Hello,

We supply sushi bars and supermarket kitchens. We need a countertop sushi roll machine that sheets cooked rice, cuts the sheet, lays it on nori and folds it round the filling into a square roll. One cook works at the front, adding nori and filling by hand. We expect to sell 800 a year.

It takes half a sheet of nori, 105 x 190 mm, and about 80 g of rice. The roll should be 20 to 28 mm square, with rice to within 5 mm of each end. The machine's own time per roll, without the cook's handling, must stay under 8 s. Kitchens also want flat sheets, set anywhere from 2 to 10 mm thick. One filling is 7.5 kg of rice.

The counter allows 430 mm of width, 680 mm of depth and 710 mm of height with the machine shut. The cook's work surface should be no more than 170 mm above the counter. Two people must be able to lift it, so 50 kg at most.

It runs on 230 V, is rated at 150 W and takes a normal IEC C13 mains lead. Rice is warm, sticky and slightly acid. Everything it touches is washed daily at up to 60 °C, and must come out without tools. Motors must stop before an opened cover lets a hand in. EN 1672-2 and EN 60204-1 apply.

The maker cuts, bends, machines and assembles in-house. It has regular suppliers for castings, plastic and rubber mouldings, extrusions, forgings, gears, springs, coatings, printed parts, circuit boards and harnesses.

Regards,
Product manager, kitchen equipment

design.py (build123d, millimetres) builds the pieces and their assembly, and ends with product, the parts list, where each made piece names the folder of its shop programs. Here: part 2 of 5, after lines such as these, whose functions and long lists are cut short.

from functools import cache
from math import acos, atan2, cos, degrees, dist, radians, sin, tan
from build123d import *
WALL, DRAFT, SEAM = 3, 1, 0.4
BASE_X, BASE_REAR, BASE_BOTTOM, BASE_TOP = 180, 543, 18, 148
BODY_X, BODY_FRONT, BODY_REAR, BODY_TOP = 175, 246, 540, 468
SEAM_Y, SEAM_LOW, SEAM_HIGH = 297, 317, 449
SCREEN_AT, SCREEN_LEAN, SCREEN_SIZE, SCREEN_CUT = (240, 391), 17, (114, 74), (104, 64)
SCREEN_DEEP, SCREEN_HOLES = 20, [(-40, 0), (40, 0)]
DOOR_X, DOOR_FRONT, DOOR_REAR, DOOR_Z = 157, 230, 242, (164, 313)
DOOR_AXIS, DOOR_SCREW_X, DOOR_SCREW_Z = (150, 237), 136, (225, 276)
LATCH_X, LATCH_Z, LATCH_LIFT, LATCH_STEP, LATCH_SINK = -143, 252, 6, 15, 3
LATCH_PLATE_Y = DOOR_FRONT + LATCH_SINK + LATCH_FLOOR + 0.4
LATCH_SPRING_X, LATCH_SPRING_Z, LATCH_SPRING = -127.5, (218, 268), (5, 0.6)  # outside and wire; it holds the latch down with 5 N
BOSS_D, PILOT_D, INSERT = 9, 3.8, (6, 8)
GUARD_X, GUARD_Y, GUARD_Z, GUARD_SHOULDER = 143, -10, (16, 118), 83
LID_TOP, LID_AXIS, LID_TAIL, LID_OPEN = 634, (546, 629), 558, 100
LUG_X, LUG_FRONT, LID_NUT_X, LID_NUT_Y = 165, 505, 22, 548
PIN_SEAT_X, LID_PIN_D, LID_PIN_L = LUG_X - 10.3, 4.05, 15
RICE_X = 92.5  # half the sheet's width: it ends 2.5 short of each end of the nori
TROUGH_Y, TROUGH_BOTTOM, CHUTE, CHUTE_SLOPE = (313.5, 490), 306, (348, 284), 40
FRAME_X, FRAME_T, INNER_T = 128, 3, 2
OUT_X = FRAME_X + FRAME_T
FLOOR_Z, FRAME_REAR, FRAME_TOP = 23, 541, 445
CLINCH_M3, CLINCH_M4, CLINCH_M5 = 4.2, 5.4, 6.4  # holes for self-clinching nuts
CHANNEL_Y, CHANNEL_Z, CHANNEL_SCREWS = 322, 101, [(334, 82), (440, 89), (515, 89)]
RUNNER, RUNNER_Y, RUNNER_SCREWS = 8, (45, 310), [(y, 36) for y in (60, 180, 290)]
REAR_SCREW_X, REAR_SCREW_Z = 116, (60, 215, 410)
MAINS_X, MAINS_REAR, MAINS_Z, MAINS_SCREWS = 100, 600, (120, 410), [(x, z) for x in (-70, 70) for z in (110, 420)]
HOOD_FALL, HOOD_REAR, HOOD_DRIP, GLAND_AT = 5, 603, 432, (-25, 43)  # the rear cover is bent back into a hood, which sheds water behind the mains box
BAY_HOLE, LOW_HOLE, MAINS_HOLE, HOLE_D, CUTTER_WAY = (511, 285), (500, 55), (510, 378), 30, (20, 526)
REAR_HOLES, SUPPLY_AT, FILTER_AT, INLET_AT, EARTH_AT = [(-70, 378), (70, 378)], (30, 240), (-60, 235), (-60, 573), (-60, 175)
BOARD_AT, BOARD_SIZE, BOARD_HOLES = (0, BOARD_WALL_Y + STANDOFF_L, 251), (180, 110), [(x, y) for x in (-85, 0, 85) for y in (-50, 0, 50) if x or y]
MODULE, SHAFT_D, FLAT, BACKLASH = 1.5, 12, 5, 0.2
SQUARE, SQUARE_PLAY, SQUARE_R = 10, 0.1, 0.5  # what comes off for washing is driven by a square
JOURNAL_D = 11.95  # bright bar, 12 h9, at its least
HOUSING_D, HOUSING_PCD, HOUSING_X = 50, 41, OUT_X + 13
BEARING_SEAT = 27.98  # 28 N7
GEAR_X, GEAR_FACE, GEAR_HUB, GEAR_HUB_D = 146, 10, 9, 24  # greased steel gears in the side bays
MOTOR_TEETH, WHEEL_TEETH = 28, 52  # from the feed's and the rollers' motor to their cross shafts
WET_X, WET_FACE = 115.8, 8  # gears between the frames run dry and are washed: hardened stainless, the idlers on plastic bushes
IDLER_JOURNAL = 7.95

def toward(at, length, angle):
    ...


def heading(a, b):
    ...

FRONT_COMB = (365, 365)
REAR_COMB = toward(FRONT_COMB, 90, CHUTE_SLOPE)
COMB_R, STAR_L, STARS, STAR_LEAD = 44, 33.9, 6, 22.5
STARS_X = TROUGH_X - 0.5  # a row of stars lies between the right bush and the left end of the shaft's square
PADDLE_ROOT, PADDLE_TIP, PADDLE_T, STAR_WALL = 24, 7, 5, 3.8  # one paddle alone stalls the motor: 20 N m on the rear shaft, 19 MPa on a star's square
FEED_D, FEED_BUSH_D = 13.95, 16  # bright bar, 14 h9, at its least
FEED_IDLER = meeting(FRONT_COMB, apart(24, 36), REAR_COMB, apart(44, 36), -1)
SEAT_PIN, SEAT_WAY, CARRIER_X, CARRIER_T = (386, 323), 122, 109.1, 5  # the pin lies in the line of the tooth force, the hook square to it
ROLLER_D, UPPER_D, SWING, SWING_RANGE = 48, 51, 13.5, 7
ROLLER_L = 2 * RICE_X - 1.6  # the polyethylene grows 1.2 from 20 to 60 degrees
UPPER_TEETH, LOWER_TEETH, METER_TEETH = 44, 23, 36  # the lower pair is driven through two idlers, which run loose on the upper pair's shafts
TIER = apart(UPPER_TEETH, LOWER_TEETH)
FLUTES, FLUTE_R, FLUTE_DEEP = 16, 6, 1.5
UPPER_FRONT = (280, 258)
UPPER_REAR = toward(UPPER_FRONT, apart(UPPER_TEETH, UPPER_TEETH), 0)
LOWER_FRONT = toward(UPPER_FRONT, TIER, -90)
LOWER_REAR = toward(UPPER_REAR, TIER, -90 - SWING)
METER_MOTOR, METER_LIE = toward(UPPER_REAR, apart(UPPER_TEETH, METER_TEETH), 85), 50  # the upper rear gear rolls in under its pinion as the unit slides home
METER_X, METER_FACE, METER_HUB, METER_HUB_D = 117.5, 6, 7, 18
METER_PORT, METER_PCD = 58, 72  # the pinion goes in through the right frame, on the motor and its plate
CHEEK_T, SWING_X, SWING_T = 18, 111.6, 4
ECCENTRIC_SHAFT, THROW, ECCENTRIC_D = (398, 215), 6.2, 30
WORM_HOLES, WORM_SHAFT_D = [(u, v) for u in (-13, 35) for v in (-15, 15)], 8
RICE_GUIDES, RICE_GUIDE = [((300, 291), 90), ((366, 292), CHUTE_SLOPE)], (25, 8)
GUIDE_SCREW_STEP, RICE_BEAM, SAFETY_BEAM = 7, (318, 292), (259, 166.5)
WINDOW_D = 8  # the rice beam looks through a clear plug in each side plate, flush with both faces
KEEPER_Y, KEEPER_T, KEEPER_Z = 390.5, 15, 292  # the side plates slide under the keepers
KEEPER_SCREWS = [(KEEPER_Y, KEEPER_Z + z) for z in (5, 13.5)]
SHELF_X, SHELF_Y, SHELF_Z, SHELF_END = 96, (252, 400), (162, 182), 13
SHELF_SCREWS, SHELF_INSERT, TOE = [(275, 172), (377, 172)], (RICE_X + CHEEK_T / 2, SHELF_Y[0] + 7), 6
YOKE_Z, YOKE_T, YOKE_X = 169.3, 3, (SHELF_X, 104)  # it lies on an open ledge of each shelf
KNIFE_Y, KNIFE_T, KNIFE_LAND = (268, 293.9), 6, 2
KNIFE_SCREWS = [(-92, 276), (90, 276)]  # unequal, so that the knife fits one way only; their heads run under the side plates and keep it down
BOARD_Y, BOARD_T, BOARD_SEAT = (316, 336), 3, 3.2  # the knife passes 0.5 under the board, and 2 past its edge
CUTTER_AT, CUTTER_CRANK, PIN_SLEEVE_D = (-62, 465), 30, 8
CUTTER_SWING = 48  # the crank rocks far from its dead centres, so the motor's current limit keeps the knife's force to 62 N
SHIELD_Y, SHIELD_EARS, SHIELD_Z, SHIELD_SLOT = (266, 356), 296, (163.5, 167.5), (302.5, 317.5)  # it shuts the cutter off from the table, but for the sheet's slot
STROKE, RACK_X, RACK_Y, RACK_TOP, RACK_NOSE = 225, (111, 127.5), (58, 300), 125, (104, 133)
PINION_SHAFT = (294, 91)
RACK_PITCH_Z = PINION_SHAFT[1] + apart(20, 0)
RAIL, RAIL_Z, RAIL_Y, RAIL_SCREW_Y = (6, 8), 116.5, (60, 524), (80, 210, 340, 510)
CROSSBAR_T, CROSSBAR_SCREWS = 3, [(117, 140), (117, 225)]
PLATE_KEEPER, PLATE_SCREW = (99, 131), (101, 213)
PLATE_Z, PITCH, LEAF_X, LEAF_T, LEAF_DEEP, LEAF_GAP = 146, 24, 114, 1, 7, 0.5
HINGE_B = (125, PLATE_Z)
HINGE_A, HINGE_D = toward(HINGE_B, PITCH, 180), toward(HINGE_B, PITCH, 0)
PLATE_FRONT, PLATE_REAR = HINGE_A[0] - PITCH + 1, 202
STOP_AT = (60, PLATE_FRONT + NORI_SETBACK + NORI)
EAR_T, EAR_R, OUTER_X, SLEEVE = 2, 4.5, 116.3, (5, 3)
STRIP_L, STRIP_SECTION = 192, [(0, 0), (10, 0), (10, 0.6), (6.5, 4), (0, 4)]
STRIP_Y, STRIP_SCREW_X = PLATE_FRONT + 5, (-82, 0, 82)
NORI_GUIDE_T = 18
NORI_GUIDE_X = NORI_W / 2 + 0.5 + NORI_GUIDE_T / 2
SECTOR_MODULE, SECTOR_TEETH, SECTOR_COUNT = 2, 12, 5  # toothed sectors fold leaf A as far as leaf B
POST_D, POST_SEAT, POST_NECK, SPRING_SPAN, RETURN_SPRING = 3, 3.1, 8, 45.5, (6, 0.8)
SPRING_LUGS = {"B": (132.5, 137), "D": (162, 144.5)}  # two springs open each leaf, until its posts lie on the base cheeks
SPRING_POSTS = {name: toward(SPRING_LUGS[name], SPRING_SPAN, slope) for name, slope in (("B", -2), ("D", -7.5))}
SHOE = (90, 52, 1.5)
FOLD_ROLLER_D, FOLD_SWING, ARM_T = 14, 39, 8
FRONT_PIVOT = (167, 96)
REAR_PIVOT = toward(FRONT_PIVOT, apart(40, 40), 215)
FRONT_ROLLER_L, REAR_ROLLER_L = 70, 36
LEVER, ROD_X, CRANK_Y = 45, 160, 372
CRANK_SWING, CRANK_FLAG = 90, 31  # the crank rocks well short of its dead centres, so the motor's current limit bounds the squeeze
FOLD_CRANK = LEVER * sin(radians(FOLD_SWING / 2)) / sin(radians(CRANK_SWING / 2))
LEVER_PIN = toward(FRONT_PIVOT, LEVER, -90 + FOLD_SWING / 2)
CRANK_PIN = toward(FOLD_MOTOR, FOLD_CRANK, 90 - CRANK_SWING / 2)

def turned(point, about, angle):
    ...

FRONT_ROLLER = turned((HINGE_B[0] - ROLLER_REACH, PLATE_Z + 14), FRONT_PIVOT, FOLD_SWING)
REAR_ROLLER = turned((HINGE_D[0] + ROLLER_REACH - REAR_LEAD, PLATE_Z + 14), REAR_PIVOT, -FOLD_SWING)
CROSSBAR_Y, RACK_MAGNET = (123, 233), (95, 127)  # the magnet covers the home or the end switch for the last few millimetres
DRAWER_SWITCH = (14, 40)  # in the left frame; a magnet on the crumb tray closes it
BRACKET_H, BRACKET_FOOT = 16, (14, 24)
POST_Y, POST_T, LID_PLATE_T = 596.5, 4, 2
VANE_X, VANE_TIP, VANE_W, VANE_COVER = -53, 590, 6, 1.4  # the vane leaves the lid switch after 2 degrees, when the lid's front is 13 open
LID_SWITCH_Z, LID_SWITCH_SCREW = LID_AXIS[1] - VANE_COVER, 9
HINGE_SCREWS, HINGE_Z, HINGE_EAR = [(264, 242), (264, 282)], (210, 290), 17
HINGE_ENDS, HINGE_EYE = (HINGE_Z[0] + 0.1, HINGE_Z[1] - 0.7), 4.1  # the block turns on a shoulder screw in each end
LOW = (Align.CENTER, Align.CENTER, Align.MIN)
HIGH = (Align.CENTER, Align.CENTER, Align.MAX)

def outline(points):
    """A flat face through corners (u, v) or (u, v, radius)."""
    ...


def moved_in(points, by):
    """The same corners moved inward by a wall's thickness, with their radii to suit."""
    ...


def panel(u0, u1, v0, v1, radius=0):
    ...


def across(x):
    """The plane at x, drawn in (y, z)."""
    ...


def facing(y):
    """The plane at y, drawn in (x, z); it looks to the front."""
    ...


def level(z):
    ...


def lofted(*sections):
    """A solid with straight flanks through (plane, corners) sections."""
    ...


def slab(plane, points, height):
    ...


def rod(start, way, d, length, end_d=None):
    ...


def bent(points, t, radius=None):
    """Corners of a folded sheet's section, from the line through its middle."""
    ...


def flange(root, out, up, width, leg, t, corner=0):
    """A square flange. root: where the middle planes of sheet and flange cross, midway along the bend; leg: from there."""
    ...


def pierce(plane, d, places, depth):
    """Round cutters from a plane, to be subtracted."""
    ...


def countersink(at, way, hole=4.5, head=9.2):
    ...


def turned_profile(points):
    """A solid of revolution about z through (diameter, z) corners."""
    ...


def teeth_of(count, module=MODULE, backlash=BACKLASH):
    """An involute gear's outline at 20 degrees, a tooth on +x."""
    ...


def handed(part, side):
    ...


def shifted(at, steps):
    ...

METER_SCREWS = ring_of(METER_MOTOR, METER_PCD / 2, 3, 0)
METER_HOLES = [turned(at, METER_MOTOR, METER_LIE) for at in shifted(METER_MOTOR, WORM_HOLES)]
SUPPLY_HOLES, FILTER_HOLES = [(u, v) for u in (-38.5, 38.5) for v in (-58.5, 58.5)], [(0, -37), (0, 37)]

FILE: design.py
REAR_SCREWS = [(side * REAR_SCREW_X, z) for side in (1, -1) for z in REAR_SCREW_Z]
STANDOFFS = shifted(BOARD_AT[::2], BOARD_HOLES)
INLET_SCREWS = shifted(INLET_AT, [(-20, 0), (20, 0)])
HOOD_BEND = (FRAME_REAR + INNER_T / 2, SEAM_HIGH - INNER_T / 2)  # in the middle of the sheet
HOOD = Plane(origin=(0, *HOOD_BEND), x_dir=(1, 0, 0), z_dir=(0, *toward((0, 0), 1, 90 - HOOD_FALL))).offset(INNER_T / 2)  # its upper face
POST_SCREWS = [(VANE_X, 13), (VANE_X, 35)]
OVER_GLAND, UNDER_GLAND = (HOOD.from_local_coords((*GLAND_AT, height)) for height in (35, -15))
POST_HOLE, POST_HOLE_D = (UNDER_GLAND.X, UNDER_GLAND.Y), 5


def down_the_hood(start, y):
    return toward(start, (y - start[0]) / cos(radians(HOOD_FALL)), -HOOD_FALL)


def make_rear_cover():
    t, half, low = INNER_T, OUT_X - 0.2, FLOOR_Z - FRAME_T
    eave = down_the_hood(HOOD_BEND, HOOD_REAR - t / 2)
    with BuildPart() as cover:
        add(slab(across(-half), bent([(HOOD_BEND[0], low), HOOD_BEND, eave, (eave[0], HOOD_DRIP)], t), 2 * half))
        fillet([e for e in cover.edges().filter_by(Axis.Y) if min(abs(e.center().Z - z) for z in (low, HOOD_DRIP)) < 1e-4], 3)
        for d, places in ((4.5, REAR_SCREWS), (CLINCH_M4, MAINS_SCREWS + shifted(FILTER_AT, FILTER_HOLES)), (4, [EARTH_AT]), (HOLE_D, REAR_HOLES), (3.4, shifted(SUPPLY_AT, SUPPLY_HOLES))):
            add(pierce(facing(FRAME_REAR), d, places, -t), mode=Mode.SUBTRACT)
        add(pierce(HOOD, CLINCH_M4, POST_SCREWS, -t) + pierce(HOOD, 12.7, [GLAND_AT], -t), mode=Mode.SUBTRACT)  # for a PG7 gland
    return cover.part


def make_mains_box():
    t, (low, high) = 1.5, MAINS_Z
    y, face = MAINS_REAR - t / 2, BASE_REAR + t / 2
    section = [(face, low - 16), (face, low + t / 2), (y, low + t / 2), (y, high - t / 2), (face, high - t / 2), (face, high + 16)]
    half, lap = MAINS_X - 2 * t, (BASE_REAR + 3 * t, MAINS_REAR - 3 * t)
    with BuildPart() as box:
        add(slab(across(-half), bent(section, t), 2 * half))
        add(slab(level(high), panel(-MAINS_X, MAINS_X, *lap), -t))  # the top laps the sides
        for side in (1, -1):
            add(flange((side * (MAINS_X - t / 2), y, (low + high) / 2), (side, 0, 0), (0, -1, 0), high - low - 8, y - BASE_REAR - 0.5, t))
            add(slab(across(side * MAINS_X), panel(*lap, high - 5, high - t - 0.2), -side * t))
        with BuildSketch(across(-MAINS_X)):  # vents, well in under the hood
            with Locations([(sum(lap) / 2, z) for z in (low + 45, high - 55)]):
                with GridLocations(9, 0, 5, 1):
                    SlotOverall(60, 3, rotation=90)
        extrude(amount=2 * MAINS_X, mode=Mode.SUBTRACT)
        add(pierce(facing(BASE_REAR), 4.5, MAINS_SCREWS, -t), mode=Mode.SUBTRACT)
        add(slab(level(low), panel(INLET_AT[0] - 13.75, INLET_AT[0] + 13.75, INLET_AT[1] - 15.75, INLET_AT[1] + 15.75, 2), t), mode=Mode.SUBTRACT)  # IEC 60320 C14
        add(pierce(level(low), CLINCH_M3, INLET_SCREWS, t), mode=Mode.SUBTRACT)
        add(pierce(level(high), POST_HOLE_D, [POST_HOLE], -t), mode=Mode.SUBTRACT)
    return box.part


def make_lid_post():
    """Stands on the hood; the lid switch is set in its slots."""
    t, toe = POST_T, tuple(HOOD.from_local_coords((0, 6, POST_T / 2)))[1:]
    with BuildPart() as post:
        add(slab(across(VANE_X - 16), bent([toe, down_the_hood(toe, POST_Y + t / 2), (POST_Y + t / 2, LID_SWITCH_Z + 7)], t), 32))
        add(pierce(HOOD, 4.5, POST_SCREWS, t), mode=Mode.SUBTRACT)
        with BuildSketch(facing(POST_Y)):
            with Locations([(VANE_X + side * LID_SWITCH_SCREW, LID_SWITCH_Z) for side in (1, -1)]):
                SlotOverall(7, 4.5, rotation=90)
        extrude(amount=-t, mode=Mode.SUBTRACT)
    return post.part


LID_TAB_Y, LID_TAB_Z = LID_TAIL + 2.75, 616.5


def make_lid_plate():
    """Its tab stops the open lid, and carries the vane for the lid switch."""
    t, half = LID_PLATE_T, -VANE_X - 1.5 * LID_PLATE_T
    with BuildPart() as plate:
        add(slab(across(-half), bent([(LID_NUT_Y - 12, LID_TOP + t / 2), (LID_TAB_Y, LID_TOP + t / 2), (LID_TAB_Y, LID_TAB_Z)], t), 2 * half))
        add(flange((VANE_X, LID_TAB_Y, LID_AXIS[1] - VANE_W / 2), (-1, 0, 0), (0, 1, 0), VANE_W, VANE_TIP - LID_TAB_Y, t, 1))
        add(pierce(level(LID_TOP), 3.4, [(x, LID_NUT_Y) for x in (-LID_NUT_X, LID_NUT_X)], t), mode=Mode.SUBTRACT)
    return plate.part


def make_screen_strap():
    t, x, deep = 1.5, SCREEN_CUT[0] / 2 + 3, SCREEN_DEEP
    with BuildPart() as strap:
        add(slab(facing(10), bent([(-x, -WALL), (-x, -deep - t / 2), (x, -deep - t / 2), (x, -WALL)], t), 20))
        add(pierce(level(-deep), 3.4, SCREEN_HOLES, -t), mode=Mode.SUBTRACT)
    return strap.part


def make_crumb_tray():  # a drawer behind the guard
    t, half, front, rear, rim = 1, FRAME_X - 2, GUARD_Y + 2, CHANNEL_Y - 4, 8
    z = FLOOR_Z + t / 2
    with BuildPart() as tray:
        add(slab(across(-half + 1.5), bent([(front, z + 25), (front, z), (rear, z), (rear, z + rim - 3)], t), 2 * half - 3))  # the rear rim passes under the fold arms
        for side in (1, -1):
            add(flange((side * half, (front + rear) / 2, z), (side, 0, 0), (0, 0, 1), rear - front - 6, rim, t))
        add(slab(across(-half - t / 2), panel(DRAWER_SWITCH[0] - 6, DRAWER_SWITCH[0] + 6, z + rim - 3, DRAWER_SWITCH[1] + 5, 2), t))  # the left rim's tab carries the drawer switch's magnet
    return tray.part


def make_tray_runner():
    """Lies over the tray's side rim, so that the drawn tray cannot tip."""
    z = RUNNER_SCREWS[0][1]
    with BuildPart() as runner:
        add(slab(across(0), panel(*RUNNER_Y, z - RUNNER / 2, z + RUNNER / 2), RUNNER))
        add(pierce(across(0), 2.3, RUNNER_SCREWS, RUNNER), mode=Mode.SUBTRACT)
    return runner.part


def make_sensor_bracket():
    t = INNER_T
    with BuildPart() as bracket:
        add(slab(facing(8), bent([(t / 2, BRACKET_H + 7), (t / 2, t / 2), (BRACKET_FOOT[1] + 5, t / 2)], t), 16))
        add(pierce(across(0), 8.3, [(0, BRACKET_H)], t) + pierce(level(0), 3.4, [(u, 0) for u in BRACKET_FOOT], t), mode=Mode.SUBTRACT)
    return bracket.part


def make_hinge_bracket():
    t, (x, y), (low, high) = FRAME_T, DOOR_AXIS, HINGE_Z
    front, back, root = y - 3.5, BODY_FRONT - 1, OUT_X + 2 * t + 0.2
    throat = back + t + 0.3
    edge = [(front, low - HINGE_EAR), (272, low - HINGE_EAR, 3), (272, high + HINGE_EAR, 3), (front, high + HINGE_EAR), (front, high + 2 * t), (throat, high + 2 * t), (throat, low - 2 * t), (front, low - 2 * t)]
    tab = [(root, front), (x + 3.5, front, 3.4), (x + 3.5, y + 3.5, 3.4), (x - 5, y + 3.5, 2), (x - 9, back, 2), (root, back)]
    with BuildPart() as bracket:
        add(slab(across(OUT_X), edge, t))
        for z, way in ((low - t / 2, 1), (high + t / 2, -1)):
            add(flange((OUT_X + t / 2, (front + back) / 2, z), (0, 0, way), (1, 0, 0), back - front, 1.5 * t + 1, t))
            add(slab(level(z - t / 2), tab, t))
        add(flange((OUT_X + t / 2, back - t / 2, (low + high) / 2), (0, -1, 0), (1, 0, 0), 40, x - (DOOR_REAR - y) - OUT_X - t / 2, t))  # the open door's rim stops on it
        add(pierce(level(low - t), HINGE_EYE, [DOOR_AXIS], high - low + 2 * t) + pierce(across(OUT_X), 4.5, HINGE_SCREWS, t), mode=Mode.SUBTRACT)
    return bracket.part


def make_hinge_block():
    (low, high), face = HINGE_ENDS, DOOR_FRONT + WALL
    with BuildPart() as block:
        add(slab(level(low), panel(DOOR_AXIS[0] - 21.5, DOOR_AXIS[0] + 3.5, face, face + 8), high - low))
        add(pierce(facing(face), 4, [(DOOR_SCREW_X, z) for z in DOOR_SCREW_Z], -8), mode=Mode.SUBTRACT)
        add(pierce(level(low), 3, [DOOR_AXIS], 9) + pierce(level(high), 3, [DOOR_AXIS], -9), mode=Mode.SUBTRACT)
    return block.part


def make_latch_handle():
    root = DOOR_FRONT + LATCH_SINK
    side = [(root, -24), (root, 26), (root - 35, 24, 4), (root - 35, 10, 3), (root - 70, 10, 3), (root - 70, -10, 3), (root - 16, -10, 3), (root - 16, -24, 3)]
    with BuildPart() as handle:
        with BuildSketch(across(LATCH_X - 7.5)):
            add(outline([(y, LATCH_Z + z, *r) for y, z, *r in side]))
            with Locations((root - 41, LATCH_Z)):
                RectangleRounded(44, 10, 3, mode=Mode.SUBTRACT)
        extrude(amount=15)
        add(pierce(facing(root), 2.3, [(LATCH_X, LATCH_Z + z) for z in (-LATCH_STEP, LATCH_STEP)], 9), mode=Mode.SUBTRACT)
    return handle.part


def make_latch_hook():
    t, x, catch = 1.5, LATCH_X - 8, BODY_FRONT + WALL + 1
    hook = [(LATCH_PLATE_Y + 2 * t, -4), (catch, -4), (catch, -8, 0.5), (catch + 2, -8, 1), (catch + 11, -2, 1), (catch + 11, 4, 0.5), (LATCH_PLATE_Y + 2 * t, 4)]
    low, high, ear = LATCH_Z - LATCH_STEP - 6, LATCH_Z + LATCH_STEP + 6, LATCH_SPRING_X + 4.5
    plate = [(x + 1.5 * t, low, 2), (LATCH_X + 8, low, 2), (LATCH_X + 8, high - 10, 2), (ear, high - 10, 2), (ear, high, 2), (x + 1.5 * t, high, 2)]
    with BuildPart() as latch:
        add(slab(facing(LATCH_PLATE_Y), plate, -t))
        add(pierce(facing(LATCH_PLATE_Y), POST_SEAT, [(LATCH_SPRING_X, LATCH_SPRING_Z[1])], -t), mode=Mode.SUBTRACT)
        add(flange((x, LATCH_PLATE_Y + t / 2, LATCH_Z), (-1, 0, 0), (0, 1, 0), 8, 4, t))
        add(slab(across(x - t / 2), [(y, LATCH_Z + z, *r) for y, z, *r in hook], t))
        add(pierce(facing(LATCH_PLATE_Y), 3.4, [(LATCH_X, LATCH_Z + z) for z in (-LATCH_STEP, LATCH_STEP)], -t), mode=Mode.SUBTRACT)
    return latch.part


def make_rail():
    with BuildPart() as rail:
        add(slab(across(0), panel(*RAIL_Y, -RAIL[1] / 2, RAIL[1] / 2), RAIL[0]))
        add(pierce(across(0), 4, [(y, 0) for y in RAIL_SCREW_Y], RAIL[0]), mode=Mode.SUBTRACT)
    return rail.part


# ======== Shafts, housings and gears. Shafts lie along z, their middle at the origin and a face of their squares toward +x.
CLIP_X, CLIP_GROOVE = HOUSING_X + 0.25, (9, 1.15)  # the end float takes up the scatter of frames and tie rods
WET_SEAT, WET_END, SHAFT_END = WET_X - 0.1, WET_X + WET_FACE + 0.1, 127
FEED_JOURNAL, FEED_JOURNAL_D, END_TAP = (STARS_X, 108.2), 9.95, 12  # the round right end of a feed shaft; the depth of a thumb screw's thread
FEED_END_D = 13.6  # over the corners of the square at its left end, which clear the radii in the gear
HUB_PIN = GEAR_X + GEAR_FACE + GEAR_HUB / 2
DRIVE_X, PINION_X, ECCENTRIC_X, LEVER_X = 116, 112, (104, 116), ROD_X - ARM_T
FRONT_ARM_X, REAR_ARM_X = FRONT_ROLLER_L / 2 + 0.3, REAR_ROLLER_L / 2 + 0.3
COLLAR_AT = -121.5


def shaft(start, end, d=SHAFT_D, grooves=(), squares=(), pins=(), square_pins=(), groove=CLIP_GROOVE):
    """grooves: where each clip's groove begins, counted outward from the middle."""
    with BuildPart() as bar:
        with Locations((0, 0, start)):
            Cylinder(d / 2, end - start, align=LOW)
        chamfer(bar.edges().filter_by(GeomType.CIRCLE), 0.5)
        for z in grooves:
            far = z + groove[1] * (1 if z > 0 else -1)
            add(turned_profile([(groove[0], z), (d + 2, z), (d + 2, far), (groove[0], far)]), mode=Mode.SUBTRACT)
        for z0, z1 in squares:
            with PolarLocations(0, 4):
                add(slab(level(z0), panel(SQUARE / 2, d, -d, d), z1 - z0), mode=Mode.SUBTRACT)
        for z in pins:
            add(rod((-d, 0, z), (1, 0, 0), 3, 2 * d), mode=Mode.SUBTRACT)
        for z in square_pins:
            add(rod((0, -d, z), (0, 1, 0), 3, 2 * d), mode=Mode.SUBTRACT)
    return bar.part


SHORT_END, LONG_END, DRIVE_PIN = HOUSING_X + 4, HUB_PIN + GEAR_HUB / 2 + 1, DRIVE_X - GEAR_HUB / 2
SHAFTS = {
    "roller drive": dict(start=-SHORT_END, end=LONG_END, grooves=(-CLIP_X, CLIP_X), pins=[-DRIVE_PIN, HUB_PIN]),
    "feed drive": dict(start=-LONG_END, end=SHORT_END, grooves=(-CLIP_X, CLIP_X), pins=[-DRIVE_PIN, -HUB_PIN]),
    "pinion": dict(start=-LONG_END + 2, end=SHORT_END, grooves=(-CLIP_X, CLIP_X), pins=[GEAR_HUB / 2 - PINION_X, PINION_X - GEAR_HUB / 2]),
    "front arm": dict(start=-LONG_END, end=ROD_X + 0.5, grooves=(-CLIP_X, CLIP_X), pins=[-HUB_PIN, -FRONT_ARM_X - ARM_T / 2, FRONT_ARM_X + ARM_T / 2], square_pins=[LEVER_X + ARM_T / 2]),
    "rear arm": dict(start=-LONG_END, end=SHORT_END, grooves=(-CLIP_X, CLIP_X), pins=[-HUB_PIN, -REAR_ARM_X - ARM_T / 2, REAR_ARM_X + ARM_T / 2]),
    "eccentric": dict(start=-SHAFT_END, end=SHORT_END, grooves=(CLIP_X,), pins=[-ECCENTRIC_X[0] - 4, ECCENTRIC_X[0] + 4]),
    "roller": dict(start=-WET_END, end=WET_END, d=JOURNAL_D, squares=[(WET_SEAT, WET_END)]),
    "lower roller": dict(start=-WET_END, end=SWING_X + SWING_T, d=JOURNAL_D, squares=[(-WET_END, -WET_SEAT)]),
    "feed": dict(start=-SHAFT_END, end=FEED_JOURNAL[1], d=FEED_D, grooves=(-WET_END,), squares=[(-SHAFT_END, -WET_SEAT), (STARS_X - STARS * STAR_L - 0.1, FEED_JOURNAL[1])]),
}


def make_shaft(kind):
    start, end = SHAFTS[kind]["start"], SHAFTS[kind]["end"]
    with BuildPart() as bar:
        add(shaft(**SHAFTS[kind]))
        if kind == "pinion":  # seat of the belt pulley
            add(turned_profile([(7, start), (14, start), (14, -GEAR_X - 0.8), (8, -GEAR_X - 0.8), (8, start + 0.5)]), mode=Mode.SUBTRACT)
        if kind == "feed":
            add(turned_profile([(FEED_JOURNAL_D, FEED_JOURNAL[0]), (FEED_D + 2, FEED_JOURNAL[0]), (FEED_D + 2, end), (FEED_JOURNAL_D - 1, end), (FEED_JOURNAL_D, end - 0.5)]), mode=Mode.SUBTRACT)
            add(turned_profile([(FEED_END_D, start), (FEED_D + 2, start), (FEED_D + 2, -WET_SEAT), (FEED_END_D, -WET_SEAT)]), mode=Mode.SUBTRACT)
        if kind == "roller":  # journal of the idler
            add(turned_profile([(IDLER_JOURNAL - 1, start), (14, start), (14, -WET_SEAT), (IDLER_JOURNAL, -WET_SEAT), (IDLER_JOURNAL, start + 0.5)]), mode=Mode.SUBTRACT)
        if kind in ("feed", "roller"):
            add(rod((0, 0, end), (0, 0, -1), 4, END_TAP), mode=Mode.SUBTRACT)
        if kind in ("roller", "lower roller"):
            add(rod((0, 0, start), (0, 0, 1), 4, END_TAP), mode=Mode.SUBTRACT)
        if kind == "eccentric":  # socket for the worm motor's shaft, and the way for its set screw
            add([rod((0, 0, start), (0, 0, 1), WORM_SHAFT_D, 12), rod((0, 0, COLLAR_AT), (1, 0, 0), 4.2, 7)], mode=Mode.SUBTRACT)
    return bar.part


def make_tie_rod():
    with BuildPart() as bar:
        add(shaft(-FRAME_X, FRAME_X))
        add([rod((0, 0, side * FRAME_X), (0, 0, -side), 5, 12) for side in (1, -1)], mode=Mode.SUBTRACT)
    return bar.part


def make_housing():
    """z = 0 seats on the frame. The seal and the 6001 bearing go in from the outer end."""
    end = HOUSING_X - OUT_X
    with BuildPart() as housing:
        add(turned_profile([(22, -FRAME_T), (25, -FRAME_T), (25.8, 0.4 - FRAME_T), (25.8, 0), (HOUSING_D, 0), (HOUSING_D, 5), (33, 5), (33, end), (28.8, end), (BEARING_SEAT, end - 0.4), (BEARING_SEAT, end - 8), (22, end - 8)]))
        with PolarLocations(HOUSING_PCD / 2, 2):
            Cylinder(1.7, 5, align=LOW, mode=Mode.SUBTRACT)
    return housing.part


def make_steel_gear(count):
    end = GEAR_FACE + GEAR_HUB
    with BuildPart() as gear:
        with BuildSketch():
            add(teeth_of(count))
        extrude(amount=GEAR_FACE)
        add(turned_profile([(0, 0), (GEAR_HUB_D + 2, 0), (GEAR_HUB_D + 2, GEAR_FACE), (GEAR_HUB_D, GEAR_FACE, 0.8), (GEAR_HUB_D, end), (0, end)]))
        add(turned_profile([(0, 0), (SHAFT_D + 0.8, 0), (SHAFT_D, 0.4), (SHAFT_D, end - 0.4), (SHAFT_D + 0.8, end), (0, end)]), mode=Mode.SUBTRACT)
        if count == MOTOR_TEETH:  # a set screw on the motor's flat; the others are pinned
            add(rod((0, 0, GEAR_FACE + GEAR_HUB / 2), (1, 0, 0), 5, 13), mode=Mode.SUBTRACT)
        else:
            add(rod((-13, 0, GEAR_FACE + GEAR_HUB / 2), (1, 0, 0), 3, 26), mode=Mode.SUBTRACT)
    return gear.part


def make_meter_pinion():
    end, bore = METER_FACE + METER_HUB, WORM_SHAFT_D
    with BuildPart() as gear:
        with BuildSketch():
            add(teeth_of(METER_TEETH))
        extrude(amount=METER_FACE)
        add(turned_profile([(0, 0), (METER_HUB_D + 2, 0), (METER_HUB_D + 2, METER_FACE), (METER_HUB_D, METER_FACE, 0.8), (METER_HUB_D, end), (0, end)]))
        add(turned_profile([(0, 0), (bore + 0.8, 0), (bore, 0.4), (bore, end - 0.4), (bore + 0.8, end), (0, end)]), mode=Mode.SUBTRACT)
        add(rod((0, 0, METER_FACE + METER_HUB / 2), (1, 0, 0), 4, METER_HUB_D / 2 + 1), mode=Mode.SUBTRACT)  # a set screw on the motor's flat
    return gear.part


def make_motor_plate():
    """Carries the metering motor, and shuts its port in the frame."""
    hub = (METER_MOTOR, METER_PORT / 2 + 4)
    with BuildPart() as plate:
        with BuildSketch(across(OUT_X)):
            add(limb(hub, (toward(METER_MOTOR, WORM_HOLES[-1][0], METER_LIE), 21.5)))
            for at in METER_SCREWS:
                add(limb((METER_MOTOR, 20), (at, 5.5)))
            for d, places in ((14, [METER_MOTOR]), (4.5, METER_HOLES + METER_SCREWS)):
                with Locations(places):
                    Circle(d / 2, mode=Mode.SUBTRACT)
        extrude(amount=FRAME_T)
        add([countersink((OUT_X, *at), (1, 0, 0)) for at in METER_HOLES], mode=Mode.SUBTRACT)
    return plate.part


def make_keyed_gear(count):
    with BuildPart() as gear:
        with BuildSketch():
            add(teeth_of(count))
            RectangleRounded(SQUARE + SQUARE_PLAY, SQUARE + SQUARE_PLAY, SQUARE_R, mode=Mode.SUBTRACT)
        extrude(amount=WET_FACE)
    return gear.part


IDLER_BORE = 10


def make_idler_gear(count):
    with BuildPart() as gear:
        with BuildSketch():
            add(teeth_of(count))
            Circle(IDLER_BORE / 2, mode=Mode.SUBTRACT)
        extrude(amount=WET_FACE)
    return gear.part


def make_idler_stud():
    collar, d = WET_SEAT - CARRIER_X - CARRIER_T, IDLER_JOURNAL
    clip = collar + WET_FACE + 0.2
    with BuildPart() as stud:
        add(turned_profile([(4, 0), (16, 0), (16, collar), (d, collar), (d, clip), (6, clip), (6, clip + 0.8), (d, clip + 0.8), (d, clip + 1.7), (d - 0.6, clip + 2), (4, clip + 2)]))
    return stud.part


def make_collar():
    with BuildPart() as collar:
        add(turned_profile([(SHAFT_D, -4.5), (22, -4.5), (22, 4), (21, 4.5), (SHAFT_D, 4.5)]))
        add(rod((0, 0, 0), (1, 0, 0), 4, 12), mode=Mode.SUBTRACT)
    return collar.part


def make_plate_keeper():
    """A flanged spacer under whose rim the forming plate's foot slides."""
    with BuildPart() as keeper:
        add(turned_profile([(4.3, 0), (6, 0), (6, EAR_T + 0.1), (10, EAR_T + 0.1), (10, EAR_T + 2.5), (4.3, EAR_T + 2.5)]))
    return keeper.part


def make_unit_keeper():
    """Its groove holds a side plate of the roller unit down and sideways."""
    inner, outer = RICE_X - 0.3, RICE_X + CHEEK_T + 0.3
    section = [(inner - 3, -3), (inner, -3), (inner, 0.15), (outer, 0.15), (outer, -3), (outer + 2.7, -3), (outer + 5, 1), (FRAME_X, 1), (FRAME_X, 18), (outer, 18, 3), (inner - 3, 7, 3)]
    with BuildPart() as keeper:
        add(slab(facing(KEEPER_T / 2), [(x, KEEPER_Z + z, *r) for x, z, *r in section], KEEPER_T))
        add(pierce(across(FRAME_X), 4, [(0, z) for _, z in KEEPER_SCREWS], -7), mode=Mode.SUBTRACT)
    return keeper.part


# ======== Feed and roller unit
def make_feed_star():
    half, flat = STAR_L / 2, (SQUARE + SQUARE_PLAY) / 2
    bore = panel(-flat, flat, -flat, flat, 0.3)
    with BuildPart() as star:
        add(lofted(*((level(z), moved_in(bore, draft - STAR_WALL)) for z, draft in ((-half, 0.2), (0, 0), (half, 0.2)))))
        with BuildSketch(level(-PADDLE_T / 2)):
            with PolarLocations(0, 4, STAR_LEAD):
                add(outline([(6, -PADDLE_ROOT / 2), (COMB_R, -PADDLE_TIP / 2, 3), (COMB_R, PADDLE_TIP / 2, 3), (6, PADDLE_ROOT / 2)]))
        extrude(amount=PADDLE_T)
        add(lofted(*((level(z), panel(-r, r, -r, r, 0.3)) for z, r in ((-half, flat + 0.18), (0, flat), (half, flat + 0.18)))), mode=Mode.SUBTRACT)
    return star.part


ROLLER_BORE, ROLLER_RINGS = 11.85, [-88 + 8 * k for k in range(23)]
ROLLER_KNURL = (80, 90)  # near each end of the shaft; it carries the torque


def make_upper_roller():
    with BuildPart() as roller:
        with BuildSketch(level(-ROLLER_L / 2)):
            Circle(UPPER_D / 2)
            with PolarLocations(UPPER_D / 2 - FLUTE_DEEP + FLUTE_R, FLUTES):  # shallow and wider than a grain is long
                Circle(FLUTE_R, mode=Mode.SUBTRACT)
            Circle(ROLLER_BORE / 2, mode=Mode.SUBTRACT)
        extrude(amount=ROLLER_L)
    return roller.part


def make_lower_roller():
    rings = [p for z in ROLLER_RINGS for p in ((ROLLER_D, z - 1), (ROLLER_D - 1, z - 1), (ROLLER_D - 1, z + 1), (ROLLER_D, z + 1))]
    with BuildPart() as roller:
        add(turned_profile([(ROLLER_BORE, -ROLLER_L / 2), (ROLLER_D, -ROLLER_L / 2), *rings, (ROLLER_D, ROLLER_L / 2), (ROLLER_BORE, ROLLER_L / 2)]))
    return roller.part


GUIDE_SCREWS = [toward(at, step, angle) for at, angle in RICE_GUIDES for step in (-GUIDE_SCREW_STEP, GUIDE_SCREW_STEP)]

def make_roller_plate():
    low, toe, top = SHELF_Z[1], SHELF_Z[1] + TOE, TROUGH_BOTTOM - 2
    heel = KEEPER_Y + KEEPER_T / 2 - 1
    edge = [(SHELF_Y[0], low), (372, low, 3), (372, 266, 6), (heel, 283, 2), (heel, KEEPER_Z - 1.5), (heel - 3, KEEPER_Z), (380, KEEPER_Z, 3), (380, top, 4), (267, top, 6), (267, toe, 3), (SHELF_Y[0], toe)]
    with BuildPart() as plate:
        with BuildSketch(across(0)):
            add(outline(edge))
            for d, places in ((SHAFT_D + 0.2, [UPPER_FRONT, UPPER_REAR, LOWER_FRONT]), (WINDOW_D, [RICE_BEAM]), (4.2, GUIDE_SCREWS)):
                with Locations(places):
                    Circle(d / 2, mode=Mode.SUBTRACT)
            with BuildLine() as swing:
                CenterArc(UPPER_REAR, TIER, -91 - SWING - SWING_RANGE, 2 * SWING_RANGE + 2)
            SlotArc(swing.line.edge(), SHAFT_D + 1, mode=Mode.SUBTRACT)
        extrude(amount=CHEEK_T)
        add(rod((CHEEK_T / 2, SHELF_INSERT[1], low), (0, 0, 1), 4.3, TOE), mode=Mode.SUBTRACT)
    return plate.part


def make_beam_window():
    """Pressed in from the rice's side, its lead-in first."""
    d = WINDOW_D + 0.08
    with BuildPart() as window:
        add(turned_profile([(0, 0), (d, 0), (d, CHEEK_T - 0.6), (d - 0.6, CHEEK_T), (0, CHEEK_T)]))
    return window.part


def make_rice_guide():
    with BuildPart() as guide:
        Box(*RICE_GUIDE, 2 * RICE_X)
        for side, d in ((1, 2.8), (-1, 3.9)):  # screwed to the right plate; the left plate slides onto its pins
            add(pierce(level(side * RICE_X), d, [(-GUIDE_SCREW_STEP, 0), (GUIDE_SCREW_STEP, 0)], -side * 11), mode=Mode.SUBTRACT)
    return guide.part


def make_swing_arm():
    (y, z), jaw = ECCENTRIC_SHAFT, ECCENTRIC_D / 2 + 0.1
    edge = [(UPPER_REAR[0] - 10, UPPER_REAR[1] + 15, 11), (LOWER_REAR[0] - 16, LOWER_REAR[1] - 13, 11), (y - 30, z - jaw - 8, 20), (y + 9, z - jaw - 8, 2), (y + 9, z - jaw - 1.5), (y + 6, z - jaw), (y - 27, z - jaw, 15),
            (y - 27, z + jaw, 15), (y + 6, z + jaw), (y + 9, z + jaw + 1.5), (y + 9, z + jaw + 8, 2), (y - 22, z + jaw + 8, 10), (UPPER_REAR[0] + 9, UPPER_REAR[1] + 12, 11)]
    with BuildPart() as arm:
        with BuildSketch(across(0)):
            add(outline(edge))
            with Locations(UPPER_REAR, LOWER_REAR):
                Circle(7, mode=Mode.SUBTRACT)
        extrude(amount=SWING_T)
    return arm.part


def make_eccentric():
    length = ECCENTRIC_X[1] - ECCENTRIC_X[0]
    with BuildPart() as cam:
        with Locations((THROW, 0, 0)):
            Cylinder(ECCENTRIC_D / 2, length, align=LOW)
        Cylinder(SHAFT_D / 2, length, align=LOW, mode=Mode.SUBTRACT)
        add(rod((-12, 0, 4), (1, 0, 0), 3, 40), mode=Mode.SUBTRACT)
    return cam.part


def make_gear_carrier():
    """Rides on both feed shafts, carries their idler, and hooks under the seat pin."""
    radius, out = SHAFT_D / 2 + 0.15, SEAT_WAY - 180
    heel, back = (toward(SEAT_PIN, radius, SEAT_WAY + turn) for turn in (90, -90))
    toe = toward(heel, 2.5, out)
    with BuildPart() as carrier:
        with BuildSketch(across(0)):
            add(limb((REAR_COMB, 13), (FEED_IDLER, 12), (SEAT_PIN, 14), (FRONT_COMB, 13), (FEED_IDLER, 12)))
            add(outline([FRONT_COMB, FEED_IDLER, SEAT_PIN]))
            add(outline([heel, toe, toward(toe, 20, -120), toward(back, 30, out), back]), mode=Mode.SUBTRACT)
            for d, places in ((2 * radius, [SEAT_PIN]), (FEED_BUSH_D, [FRONT_COMB, REAR_COMB]), (4.5, [FEED_IDLER])):
                with Locations(places):
                    Circle(d / 2, mode=Mode.SUBTRACT)
        extrude(amount=-CARRIER_T)
        add(countersink((0, *FEED_IDLER), (-1, 0, 0)), mode=Mode.SUBTRACT)
    return carrier.part


def make_seat_pin():
    length = FRAME_X - CARRIER_X + 0.8
    with BuildPart() as pin:
        add(turned_profile([(5, 0), (SHAFT_D, 0), (SHAFT_D, length - 0.5), (SHAFT_D - 1, length), (5, length)]))
    return pin.part


# ======== Cutter
CUTTER_PIN, CRANK_Z, CRANK_PIN_SEAT = toward(CUTTER_AT, CUTTER_CRANK, -CUTTER_SWING / 2), (173, 185), 5.98
KNIFE_STROKE = 2 * (CUTTER_AT[1] - CUTTER_PIN[1])
LEDGE_X, LEDGE_R = YOKE_X[1] + 0.3, 6
SHELF_STEPS = [(SHELF_Y[0] + SHELF_END, SHELF_Y[1] + 2 * LEDGE_R, YOKE_Z), (SHIELD_EARS - 0.3, SHIELD_Y[1] + 0.3, SHIELD_Z[0])]  # from, to and floor: the yoke's ledge, and the shield's notch in it


def make_shelf(side):
    """Carries the roller unit, the cutting board, the yoke and the shield; all its seats are open from above."""
    low, high = SHELF_Z
    with BuildPart() as shelf:
        add(slab(level(low), panel(SHELF_X, FRAME_X, *SHELF_Y), high - low))
        add([slab(level(z), panel(SHELF_X - 2 * LEDGE_R, LEDGE_X, front, rear, LEDGE_R), high - z) for front, rear, z in SHELF_STEPS], mode=Mode.SUBTRACT)
        add(slab(across(SHELF_X), panel(BOARD_Y[0] - 0.1, BOARD_Y[1] + 0.1, high - BOARD_SEAT, high), FRAME_X - SHELF_X), mode=Mode.SUBTRACT)
        add(pierce(level(high), 5, [SHELF_INSERT], -9), mode=Mode.SUBTRACT)
        add(pierce(across(FRAME_X), 6, [SAFETY_BEAM], SHELF_X - FRAME_X), mode=Mode.SUBTRACT)  # the safety beam looks through
        add(pierce(across(FRAME_X), PILOT_D, SHELF_SCREWS, -11.5), mode=Mode.SUBTRACT)
    return handed(shelf.part, side)


def make_knife_shield():
    """Its ears lie in the shelves' notches, under the yoke."""
    (front, rear), (low, high), x, ear = SHIELD_Y, SHIELD_Z, SHELF_X - 3, YOKE_X[1]
    half = [(x, front, 3), (x, SHIELD_EARS, 2.6), (ear, SHIELD_EARS, LEDGE_R), (ear, rear, LEDGE_R)]
    with BuildPart() as shield:
        with BuildSketch(level(low)):
            add(outline(half + [(-u, v, r) for u, v, r in half[::-1]]))
            add(outline(panel(-RICE_X - 3, RICE_X + 3, *SHIELD_SLOT, 3)), mode=Mode.SUBTRACT)
        extrude(amount=high - low)
    return shield.part


def make_cutting_board():
    with BuildPart() as board:
        Box(2 * FRAME_X - 0.6, BOARD_Y[1] - BOARD_Y[0], BOARD_T, align=LOW)
    return board.part


def make_yoke():
    (inner, outer), (x, y), top = YOKE_X, CUTTER_PIN, CUTTER_AT[0] + CUTTER_CRANK
    with BuildPart() as yoke:
        with BuildSketch(level(YOKE_Z)):
            add(outline(panel(-outer, outer, KNIFE_Y[0], y + 9, 3)))
            add(outline(panel(-inner, inner, KNIFE_Y[0] + 16, y - 22, 4)), mode=Mode.SUBTRACT)
            with Locations(((x + top) / 2, y)):  # so short that the crank cannot run on toward a dead centre
                SlotCenterToCenter(top - x + 1, PIN_SLEEVE_D + 0.5, mode=Mode.SUBTRACT)
            with Locations(KNIFE_SCREWS):
                Circle(2, mode=Mode.SUBTRACT)
        extrude(amount=YOKE_T)
    return yoke.part


KNIFE_X, KNIFE_Z = YOKE_X[1] - 0.5, YOKE_Z + YOKE_T
KNIFE_SECTION = [(KNIFE_Y[0], KNIFE_Z), (KNIFE_Y[1] - 10, KNIFE_Z), (KNIFE_Y[1], KNIFE_Z + KNIFE_T - KNIFE_LAND), (KNIFE_Y[1], KNIFE_Z + KNIFE_T), (KNIFE_Y[0], KNIFE_Z + KNIFE_T)]


def make_knife():
    with BuildPart() as knife:
        add(slab(across(-KNIFE_X), KNIFE_SECTION, 2 * KNIFE_X))
        add(pierce(level(KNIFE_Z), 4.3, KNIFE_SCREWS, KNIFE_T), mode=Mode.SUBTRACT)
    return knife.part


def limb(*knots):
    """A lever's outline through round knots (place, radius)."""
    faces = [Face(Wire.make_circle(r, Plane(origin=(*at, 0)))) for at, r in knots]
    for (a, ra), (b, rb) in zip(knots, knots[1:]):
        way, spread = heading(a, b), degrees(acos((ra - rb) / dist(a, b)))
        faces.append(outline([toward(a, ra, way + spread), toward(a, ra, way - spread), toward(b, rb, way - spread), toward(b, rb, way + spread)]))
    return faces


def make_cutter_crank():
    thick = CRANK_Z[1] - CRANK_Z[0]
    with BuildPart() as crank:
        with BuildSketch():
            add(limb(((0, 0), 9), ((0, CUTTER_CRANK), 7)))
            with Locations(Rot(0, 0, 180 + CUTTER_SWING / 2)):  # the flag faces the cutter switch while the knife is drawn back
                add(outline(panel(0, 22, -7, 7, 3)))
            Circle(4, mode=Mode.SUBTRACT)
            with Locations((0, CUTTER_CRANK)):
                Circle(CRANK_PIN_SEAT / 2, mode=Mode.SUBTRACT)
        extrude(amount=thick)
        add(rod((0, 0, thick / 2), (1, 0, 0), 4, 10), mode=Mode.SUBTRACT)
    return crank.part


# ======== Carriage
RACK_PITCH = 3.14159265 * MODULE
RACK_GAPS = [PINION_SHAFT[0] + RACK_PITCH * k for k in range(-49, 2)]
RACK_BOTTOM, RAIL_GROOVE = RACK_PITCH_Z - MODULE, (FRAME_X - RAIL[0] - 0.3, RAIL[1] + 0.3)


def make_rack(side):
    (front, rear), (nose, crown), (inner, outer) = RACK_Y, RACK_NOSE, RACK_X
    flank, half = tan(radians(20)), RACK_PITCH / 4 + BACKLASH / 2
    gap = [(-half - 2 * flank, -2), (half + 2 * flank, -2), (half - 1.25 * MODULE * flank, 1.25 * MODULE), (1.25 * MODULE * flank - half, 1.25 * MODULE)]
    with BuildPart() as rack:
        with BuildSketch(across(inner)):
            add(outline([(front, RACK_BOTTOM), (rear, RACK_BOTTOM), (rear, RACK_TOP), (nose, RACK_TOP), (nose, crown), (front, crown)]))
            with Locations([(y, RACK_PITCH_Z) for y in RACK_GAPS]):  # teeth
                add(outline(gap), mode=Mode.SUBTRACT)
        extrude(amount=outer - inner)
        add(slab(facing(rear), panel(RAIL_GROOVE[0], outer, RAIL_Z - RAIL_GROOVE[1] / 2, RAIL_Z + RAIL_GROOVE[1] / 2), rear - front), mode=Mode.SUBTRACT)
        add(pierce(level(RACK_TOP), 4, CROSSBAR_SCREWS, -11), mode=Mode.SUBTRACT)
        if side > 0:
            add(pierce(across(outer), 5.9, [RACK_MAGNET], -3.5), mode=Mode.SUBTRACT)
    return handed(rack.part, side)


FOOT_Z, PAD_X = RACK_TOP + CROSSBAR_T, 92


def both(places):
    return [(side * x, y) for side in (1, -1) for x, y in places]


def make_crossbar():
    (front, rear), waist, x = CROSSBAR_Y, HINGE_D[0] - 3, RACK_X[1]
    half = [(PAD_X - 4, HINGE_B[0] + 3, 2), (PAD_X, front, 2), (x, front, 2), (x, rear, 2), (PAD_X, rear, 4), (PAD_X, waist, 8)]
    with BuildPart() as bar:
        add(slab(level(RACK_TOP), half + [(-u, v, r) for u, v, r in half[::-1]], CROSSBAR_T))
        add(pierce(level(RACK_TOP), 4.5, both(CROSSBAR_SCREWS), CROSSBAR_T) + pierce(level(RACK_TOP), CLINCH_M4, both([PLATE_KEEPER, PLATE_SCREW]), CROSSBAR_T), mode=Mode.SUBTRACT)
        add([countersink((x, y, FOOT_Z), (0, 0, -1)) for x, y in both(CROSSBAR_SCREWS)], mode=Mode.SUBTRACT)
    return bar.part


# ======== Forming plate: leaves A to D from the front. Each is set flat in a jig, TIG-welded to its cheeks, posts and shoe, and
# then PTFE-coated; the acetal pieces and the hinges are screwed on afterwards.
LEAF_EDGES = [PLATE_FRONT, *(y + side * LEAF_GAP / 2 for y, _ in (HINGE_A, HINGE_B, HINGE_D) for side in (-1, 1)), PLATE_REAR]
LEAVES = dict(zip("ABCD", zip(LEAF_EDGES[::2], LEAF_EDGES[1::2])))
EYE_D, LUG_R = SLEEVE[0] + 0.1, 3.5  # the outer cheeks turn on sleeves, which are screwed to the inner ones
LEAF_LOW, BASE_MIDDLE = PLATE_Z - LEAF_DEEP, HINGE_B[0] + PITCH / 2
GUIDE_PEGS, STOP_SCREW = [(NORI_GUIDE_X, BASE_MIDDLE + v) for v in (-6, 6)], (STOP_AT[0], STOP_AT[1] + 8.5)
LEAF_HOLES = {"A": (2.4, [(x, STRIP_Y) for x in STRIP_SCREW_X]), "C": (3.4, both(GUIDE_PEGS)), "D": (3.4, both([STOP_SCREW]))}


def make_leaf(name):
    (front, rear), t, outer = LEAVES[name], LEAF_T, name in "AC"
    half, top = LEAF_X - 0.3 * outer, PLATE_Z - t / 2
    with BuildPart() as leaf:
        add(slab(across(-half), bent([(front + t / 2, LEAF_LOW), (front + t / 2, top), (rear - t / 2, top), (rear - t / 2, LEAF_LOW)], t), 2 * half))
        if outer:  # tabs that reach the outer cheeks
            add(slab(level(PLATE_Z), panel(-OUTER_X, OUTER_X, front + 6.5, rear - 6.5), -t))
        if name in LEAF_HOLES:
            add(pierce(level(PLATE_Z), *LEAF_HOLES[name], -t), mode=Mode.SUBTRACT)
    return leaf.part


def cheek(body, ears, holes, teeth=()):
    with BuildPart() as plate:
        with BuildSketch(across(0)):
            add(outline(body))
            for knots in ears:
                add(limb(*knots))
            for face in teeth:
                add(face)
            for d, places in holes:
                with Locations(places):
                    Circle(d / 2, mode=Mode.SUBTRACT)
        extrude(amount=EAR_T)
    return plate.part


def sector(at, first):
    """Part of a gear; its first tooth stands at the angle first."""
    fan = outline([at, *(toward(at, PITCH, first + (k - 0.5) * 360 / SECTOR_TEETH) for k in range(SECTOR_COUNT + 1))])
    return (Pos(*at) * Rot(0, 0, first) * teeth_of(SECTOR_TEETH, SECTOR_MODULE) & fan).face()


def make_cheek_a(toothed=False):
    teeth = [sector(HINGE_A, 0)] if toothed else []
    return cheek(panel(PLATE_FRONT + 2, HINGE_A[0], LEAF_LOW, PLATE_Z + 0.5), [[(HINGE_A, EAR_R)]], [(EYE_D, [HINGE_A])], teeth)


def make_cheek_b():
    return cheek(panel(HINGE_A[0], HINGE_B[0], LEAF_LOW, PLATE_Z), [[(HINGE_A, EAR_R)], [(HINGE_B, EAR_R), (SPRING_LUGS["B"], LUG_R)]], [(3, [HINGE_A, HINGE_B]), (POST_SEAT, [SPRING_LUGS["B"]])])


def make_cheek_d():
    return cheek(panel(HINGE_D[0], PLATE_REAR, LEAF_LOW, PLATE_Z), [[(HINGE_D, EAR_R)], [(SPRING_LUGS["D"], LUG_R)]], [(3, [HINGE_D]), (POST_SEAT, [SPRING_LUGS["D"]])])


def make_base_cheek(side):
    front, top, rear, bend = SPRING_LUGS["B"][0] + POST_D / 2, SPRING_LUGS["D"][1] - POST_D / 2, PLATE_SCREW[1] + 8, FOOT_Z + 2 * EAR_T
    body = [(front, bend), (rear, bend), (rear, top, 3), (HINGE_D[0] + 8, top, 3), (HINGE_D[0], PLATE_Z + 1), (HINGE_B[0], PLATE_Z + 1), (HINGE_B[0] + 2, PLATE_Z - 2.5), (front, LEAF_LOW + 1, 3)]
    teeth = [sector(HINGE_B, 180 - 3.5 * 360 / SECTOR_TEETH)] if side < 0 else []
    with BuildPart() as plate:
        with Locations((OUTER_X, 0, 0)):
            add(cheek(body, [[(HINGE_B, EAR_R)], [(HINGE_D, EAR_R)]], [(EYE_D, [HINGE_B, HINGE_D]), (POST_SEAT, list(SPRING_POSTS.values()))], teeth))
        add(flange((OUTER_X + EAR_T / 2, (front + rear) / 2, FOOT_Z + EAR_T / 2), (0, 0, -1), (-1, 0, 0), rear - front, OUTER_X + EAR_T / 2 - PAD_X, EAR_T, 2))
        add(pierce(level(FOOT_Z), 4.5, [PLATE_SCREW], EAR_T) + pierce(level(FOOT_Z), 6.5, GUIDE_PEGS[1:], EAR_T), mode=Mode.SUBTRACT)
    return handed(plate.part, side)


def make_spring_post():
    neck, head = POST_NECK, POST_NECK + 3.2
    with BuildPart() as post:
        add(turned_profile([(0, 0), (2.6, 0), (POST_D, 0.3), (POST_D, neck - 0.55), (2.2, neck - 0.55), (2.2, neck + 0.55), (POST_D, neck + 0.55), (POST_D, head), (5, head), (5, head + 1), (0, head + 1)]))
    return post.part


RETURN_SPRING_L, LATCH_SPRING_L = SPRING_SPAN - POST_D, LATCH_SPRING_Z[1] - LATCH_SPRING_Z[0] - POST_D


def make_spring(outside, wire, length):
    with BuildPart() as spring:
        Cylinder(outside / 2, length, align=LOW)
        Cylinder(outside / 2 - wire, length, align=LOW, mode=Mode.SUBTRACT)
    return spring.part


def make_shoe():
    with BuildPart() as shoe:
        with BuildSketch():
            RectangleRounded(*SHOE[:2], 3)
        extrude(amount=-SHOE[2])
    return shoe.part


def make_front_strip():
    with BuildPart() as strip:
        add(slab(across(-STRIP_L / 2), STRIP_SECTION, STRIP_L))
        add(pierce(level(0), 2, [(x, STRIP_Y - PLATE_FRONT) for x in STRIP_SCREW_X], 5), mode=Mode.SUBTRACT)
    return strip.part


def make_nori_guide():
    with BuildPart() as guide:
        with BuildSketch(across(-NORI_GUIDE_T / 2)):
            add(outline([(-11, 0), (11, 0), (11, 15, 4), (-1, 15, 3), (-1, 9, 3), (-11, 9, 3)]))
            with Locations((5, 10)):
                Circle(1.5, mode=Mode.SUBTRACT)
        extrude(amount=NORI_GUIDE_T)
        add(pierce(level(0), 2.3, [(0, -6), (0, 6)], 6.5), mode=Mode.SUBTRACT)
    return guide.part


def make_nori_stop():
    t = 1.5
    with BuildPart() as stop:
        add(slab(across(-7), bent([(t / 2, 9), (t / 2, t / 2), (13, t / 2)], t), 14))
        add(pierce(level(0), 3.4, [(0, STOP_SCREW[1] - STOP_AT[1])], t), mode=Mode.SUBTRACT)
    return stop.part


def make_lid_pin():
    with BuildPart() as pin:
        add(turned_profile([(0, 0), (3.4, 0), (LID_PIN_D, 0.6), (LID_PIN_D, LID_PIN_L), (7, LID_PIN_L), (7, LID_PIN_L + 1.5), (0, LID_PIN_L + 1.5)]))
    return pin.part


# ======== Fold drive. Each arm lies about its shaft with its pin hole along x.
ARMS = {"front": (FRONT_PIVOT, turned((101, 118), FRONT_PIVOT, FOLD_SWING), FRONT_ROLLER), "rear": (REAR_PIVOT, turned((190, 90), REAR_PIVOT, -FOLD_SWING), REAR_ROLLER)}


def meshed(centre, count, mate, mate_count, mate_angle, near=0):
    """The angle, close to near, at which a gear's first tooth must stand to mesh with its mate."""
    line = heading(mate, centre)
    angle, pitch = line + 180 + (line - mate_angle) * mate_count / count + 180 / count, 360 / count
    return angle + pitch * round((near - angle) / pitch)


REAR_LASH = 0.25  # degrees: the rear gear stands toward the flank that the leaf's load presses, and its arms are timed from there
ARM_ANGLES = {"front": 110, "rear": meshed(REAR_PIVOT, 40, FRONT_PIVOT, 40, 110, 90) - REAR_LASH}


def about_shaft(point, pivot, angle):
    return toward((0, 0), dist(pivot, point), heading(pivot, point) - angle)


def lever(knots, eye):
    with BuildPart() as arm:
        with BuildSketch():
            add(limb(((0, 0), 11), *knots))
            Circle(SHAFT_D / 2, mode=Mode.SUBTRACT)
            with Locations(knots[-1][0]):
                Circle(eye / 2, mode=Mode.SUBTRACT)
        extrude(amount=ARM_T)
        add(rod((-12.5, 0, ARM_T / 2), (1, 0, 0), 3, 25), mode=Mode.SUBTRACT)
    return arm.part


def make_fold_arm(which):
    pivot, *path = ARMS[which]
    return lever([(about_shaft(p, pivot, ARM_ANGLES[which]), 6.5) for p in path], 6)


LEVER_DRILLING = 90  # the lever's pin lies square to the arms' pins


def make_fold_lever():
    return lever([(about_shaft(LEVER_PIN, FRONT_PIVOT, ARM_ANGLES["front"] + LEVER_DRILLING), 8)], 6)


FOLD_CRANK_T = 15


def make_fold_crank():
    hub, flag = ((0, 0), 12), toward((0, 0), CRANK_FLAG - 5, CRANK_SWING / 2 - 180)  # the flag faces the fold switch while the plate is open
    with BuildPart() as crank:
        with BuildSketch():
            add(limb(hub, ((0, -FOLD_CRANK), 8), (flag, 5), hub))
            Circle(SHAFT_D / 2, mode=Mode.SUBTRACT)
            with Locations((0, -FOLD_CRANK)):
                Circle(3, mode=Mode.SUBTRACT)
        extrude(amount=FOLD_CRANK_T)
        add(rod((0, 0, FOLD_CRANK_T / 2), (1, 0, 0), 5, 13), mode=Mode.SUBTRACT)
    return crank.part


def make_fold_rod():
    length = dist(LEVER_PIN, CRANK_PIN)
    with BuildPart() as bar:
        with BuildSketch():
            SlotCenterToCenter(length, 18)
            with GridLocations(length, 0, 2, 1):
                Circle(5, mode=Mode.SUBTRACT)
        extrude(amount=6)
    return bar.part


def make_fold_roller(length):
    with BuildPart() as roller:
        half = length / 2
        add(turned_profile([(6.2, -half), (FOLD_ROLLER_D - 3, -half), (FOLD_ROLLER_D, 1.5 - half), (FOLD_ROLLER_D, half - 1.5), (FOLD_ROLLER_D - 3, half), (6.2, half)]))
    return roller.part


def pin_clip_x(length):
    return length / 2 + 0.4 + ARM_T


def make_roller_pin(length):
    clip = pin_clip_x(length)
    return shaft(-clip - 2.5, clip + 2.5, 6, (-clip, clip), groove=(5, 0.8))


# ======== Controller board
BOARD_T_PCB = 1.6


def make_controller_board():
    with BuildPart() as board:
        with BuildSketch():
            Rectangle(*BOARD_SIZE)
            with Locations(BOARD_HOLES):
                Circle(1.6, mode=Mode.SUBTRACT)
        extrude(amount=BOARD_T_PCB)
    return board.part


# ======== Standard parts and bought units
HEADS = {"ISO7380": {3: (5.7, 1.65), 4: (7.6, 2.2), 5: (9.5, 2.75)}, "ISO4762": {3: (5.5, 3), 4: (7, 4), 5: (8.5, 5)}, "ISO7045": {2: (4, 1.6), 4: (8, 3.1)},
         "TAPPING": {2.9: (5.5, 2.4), 3.5: (6.6, 2.9), 4.2: (8, 3.5), 4.8: (9.1, 4)}}


def make_screw(kind, d, length):
    with BuildPart() as screw:
        Cylinder(d / 2, length, align=HIGH)
        if kind == "ISO10642":
            add(rod((0, 0, 0), (0, 0, -1), 2.24 * d, 0.62 * d, d))
        elif kind != "ISO4026":
            head, height = HEADS[kind][d]
            add(turned_profile([(0, 0), (head, 0), (head, height, 0.3 if kind == "ISO4762" else 0.75 * height), (0, height)]))
        with BuildSketch(level(HEADS[kind][d][1] if kind in HEADS else 0)):
            RegularPolygon(0.3 * d, 6)
        extrude(amount=-0.35 * d, mode=Mode.SUBTRACT)
    return screw.part


def make_nut(d, flats, height, dome=0):
    with BuildPart() as nut:
        with BuildSketch():
            RegularPolygon(flats / 2, 6, major_radius=False)
        extrude(amount=height)
        if dome:
            add(turned_profile([(0, height), (flats - 0.4, height), (flats - 0.4, dome, flats / 2 - 0.4), (0, dome)]))
        Cylinder(d / 2, height + 1.2 * bool(dome), align=LOW, mode=Mode.SUBTRACT)
    return nut.part


def make_ring(bore, outside, length, start=0):
    with BuildPart() as ring:
        add(turned_profile([(bore, start), (outside, start), (outside, start + length), (bore, start + length)]))
    return ring.part


def make_clip(groove, outside, thick):
    with BuildPart() as clip:
        add(make_ring(groove, outside, thick))
        add(slab(level(0), panel(0, outside, -0.42 * groove, 0.42 * groove), thick), mode=Mode.SUBTRACT)
    return clip.part


def make_turned(*corners):
    with BuildPart() as unit:
        add(turned_profile(corners))
    return unit.part


def make_clinch_nut(d, shank, body, height=2):
    return make_turned((d, -0.9), (shank, -0.9), (shank, 0), (body, 0), (body, height), (d, height))


def make_lock_nut():
    with BuildPart() as nut:
        add([make_nut(5, 8, 4.7), make_turned((5, 4.7), (7.5, 4.7), (6.4, 6.2), (5, 6.2))])
    return nut.part


def make_bush(bore, outside, flange_d, length):
    return make_turned((bore, 1 - length), (outside, 1 - length), (outside, 0), (flange_d, 0), (flange_d, 1), (bore, 1))
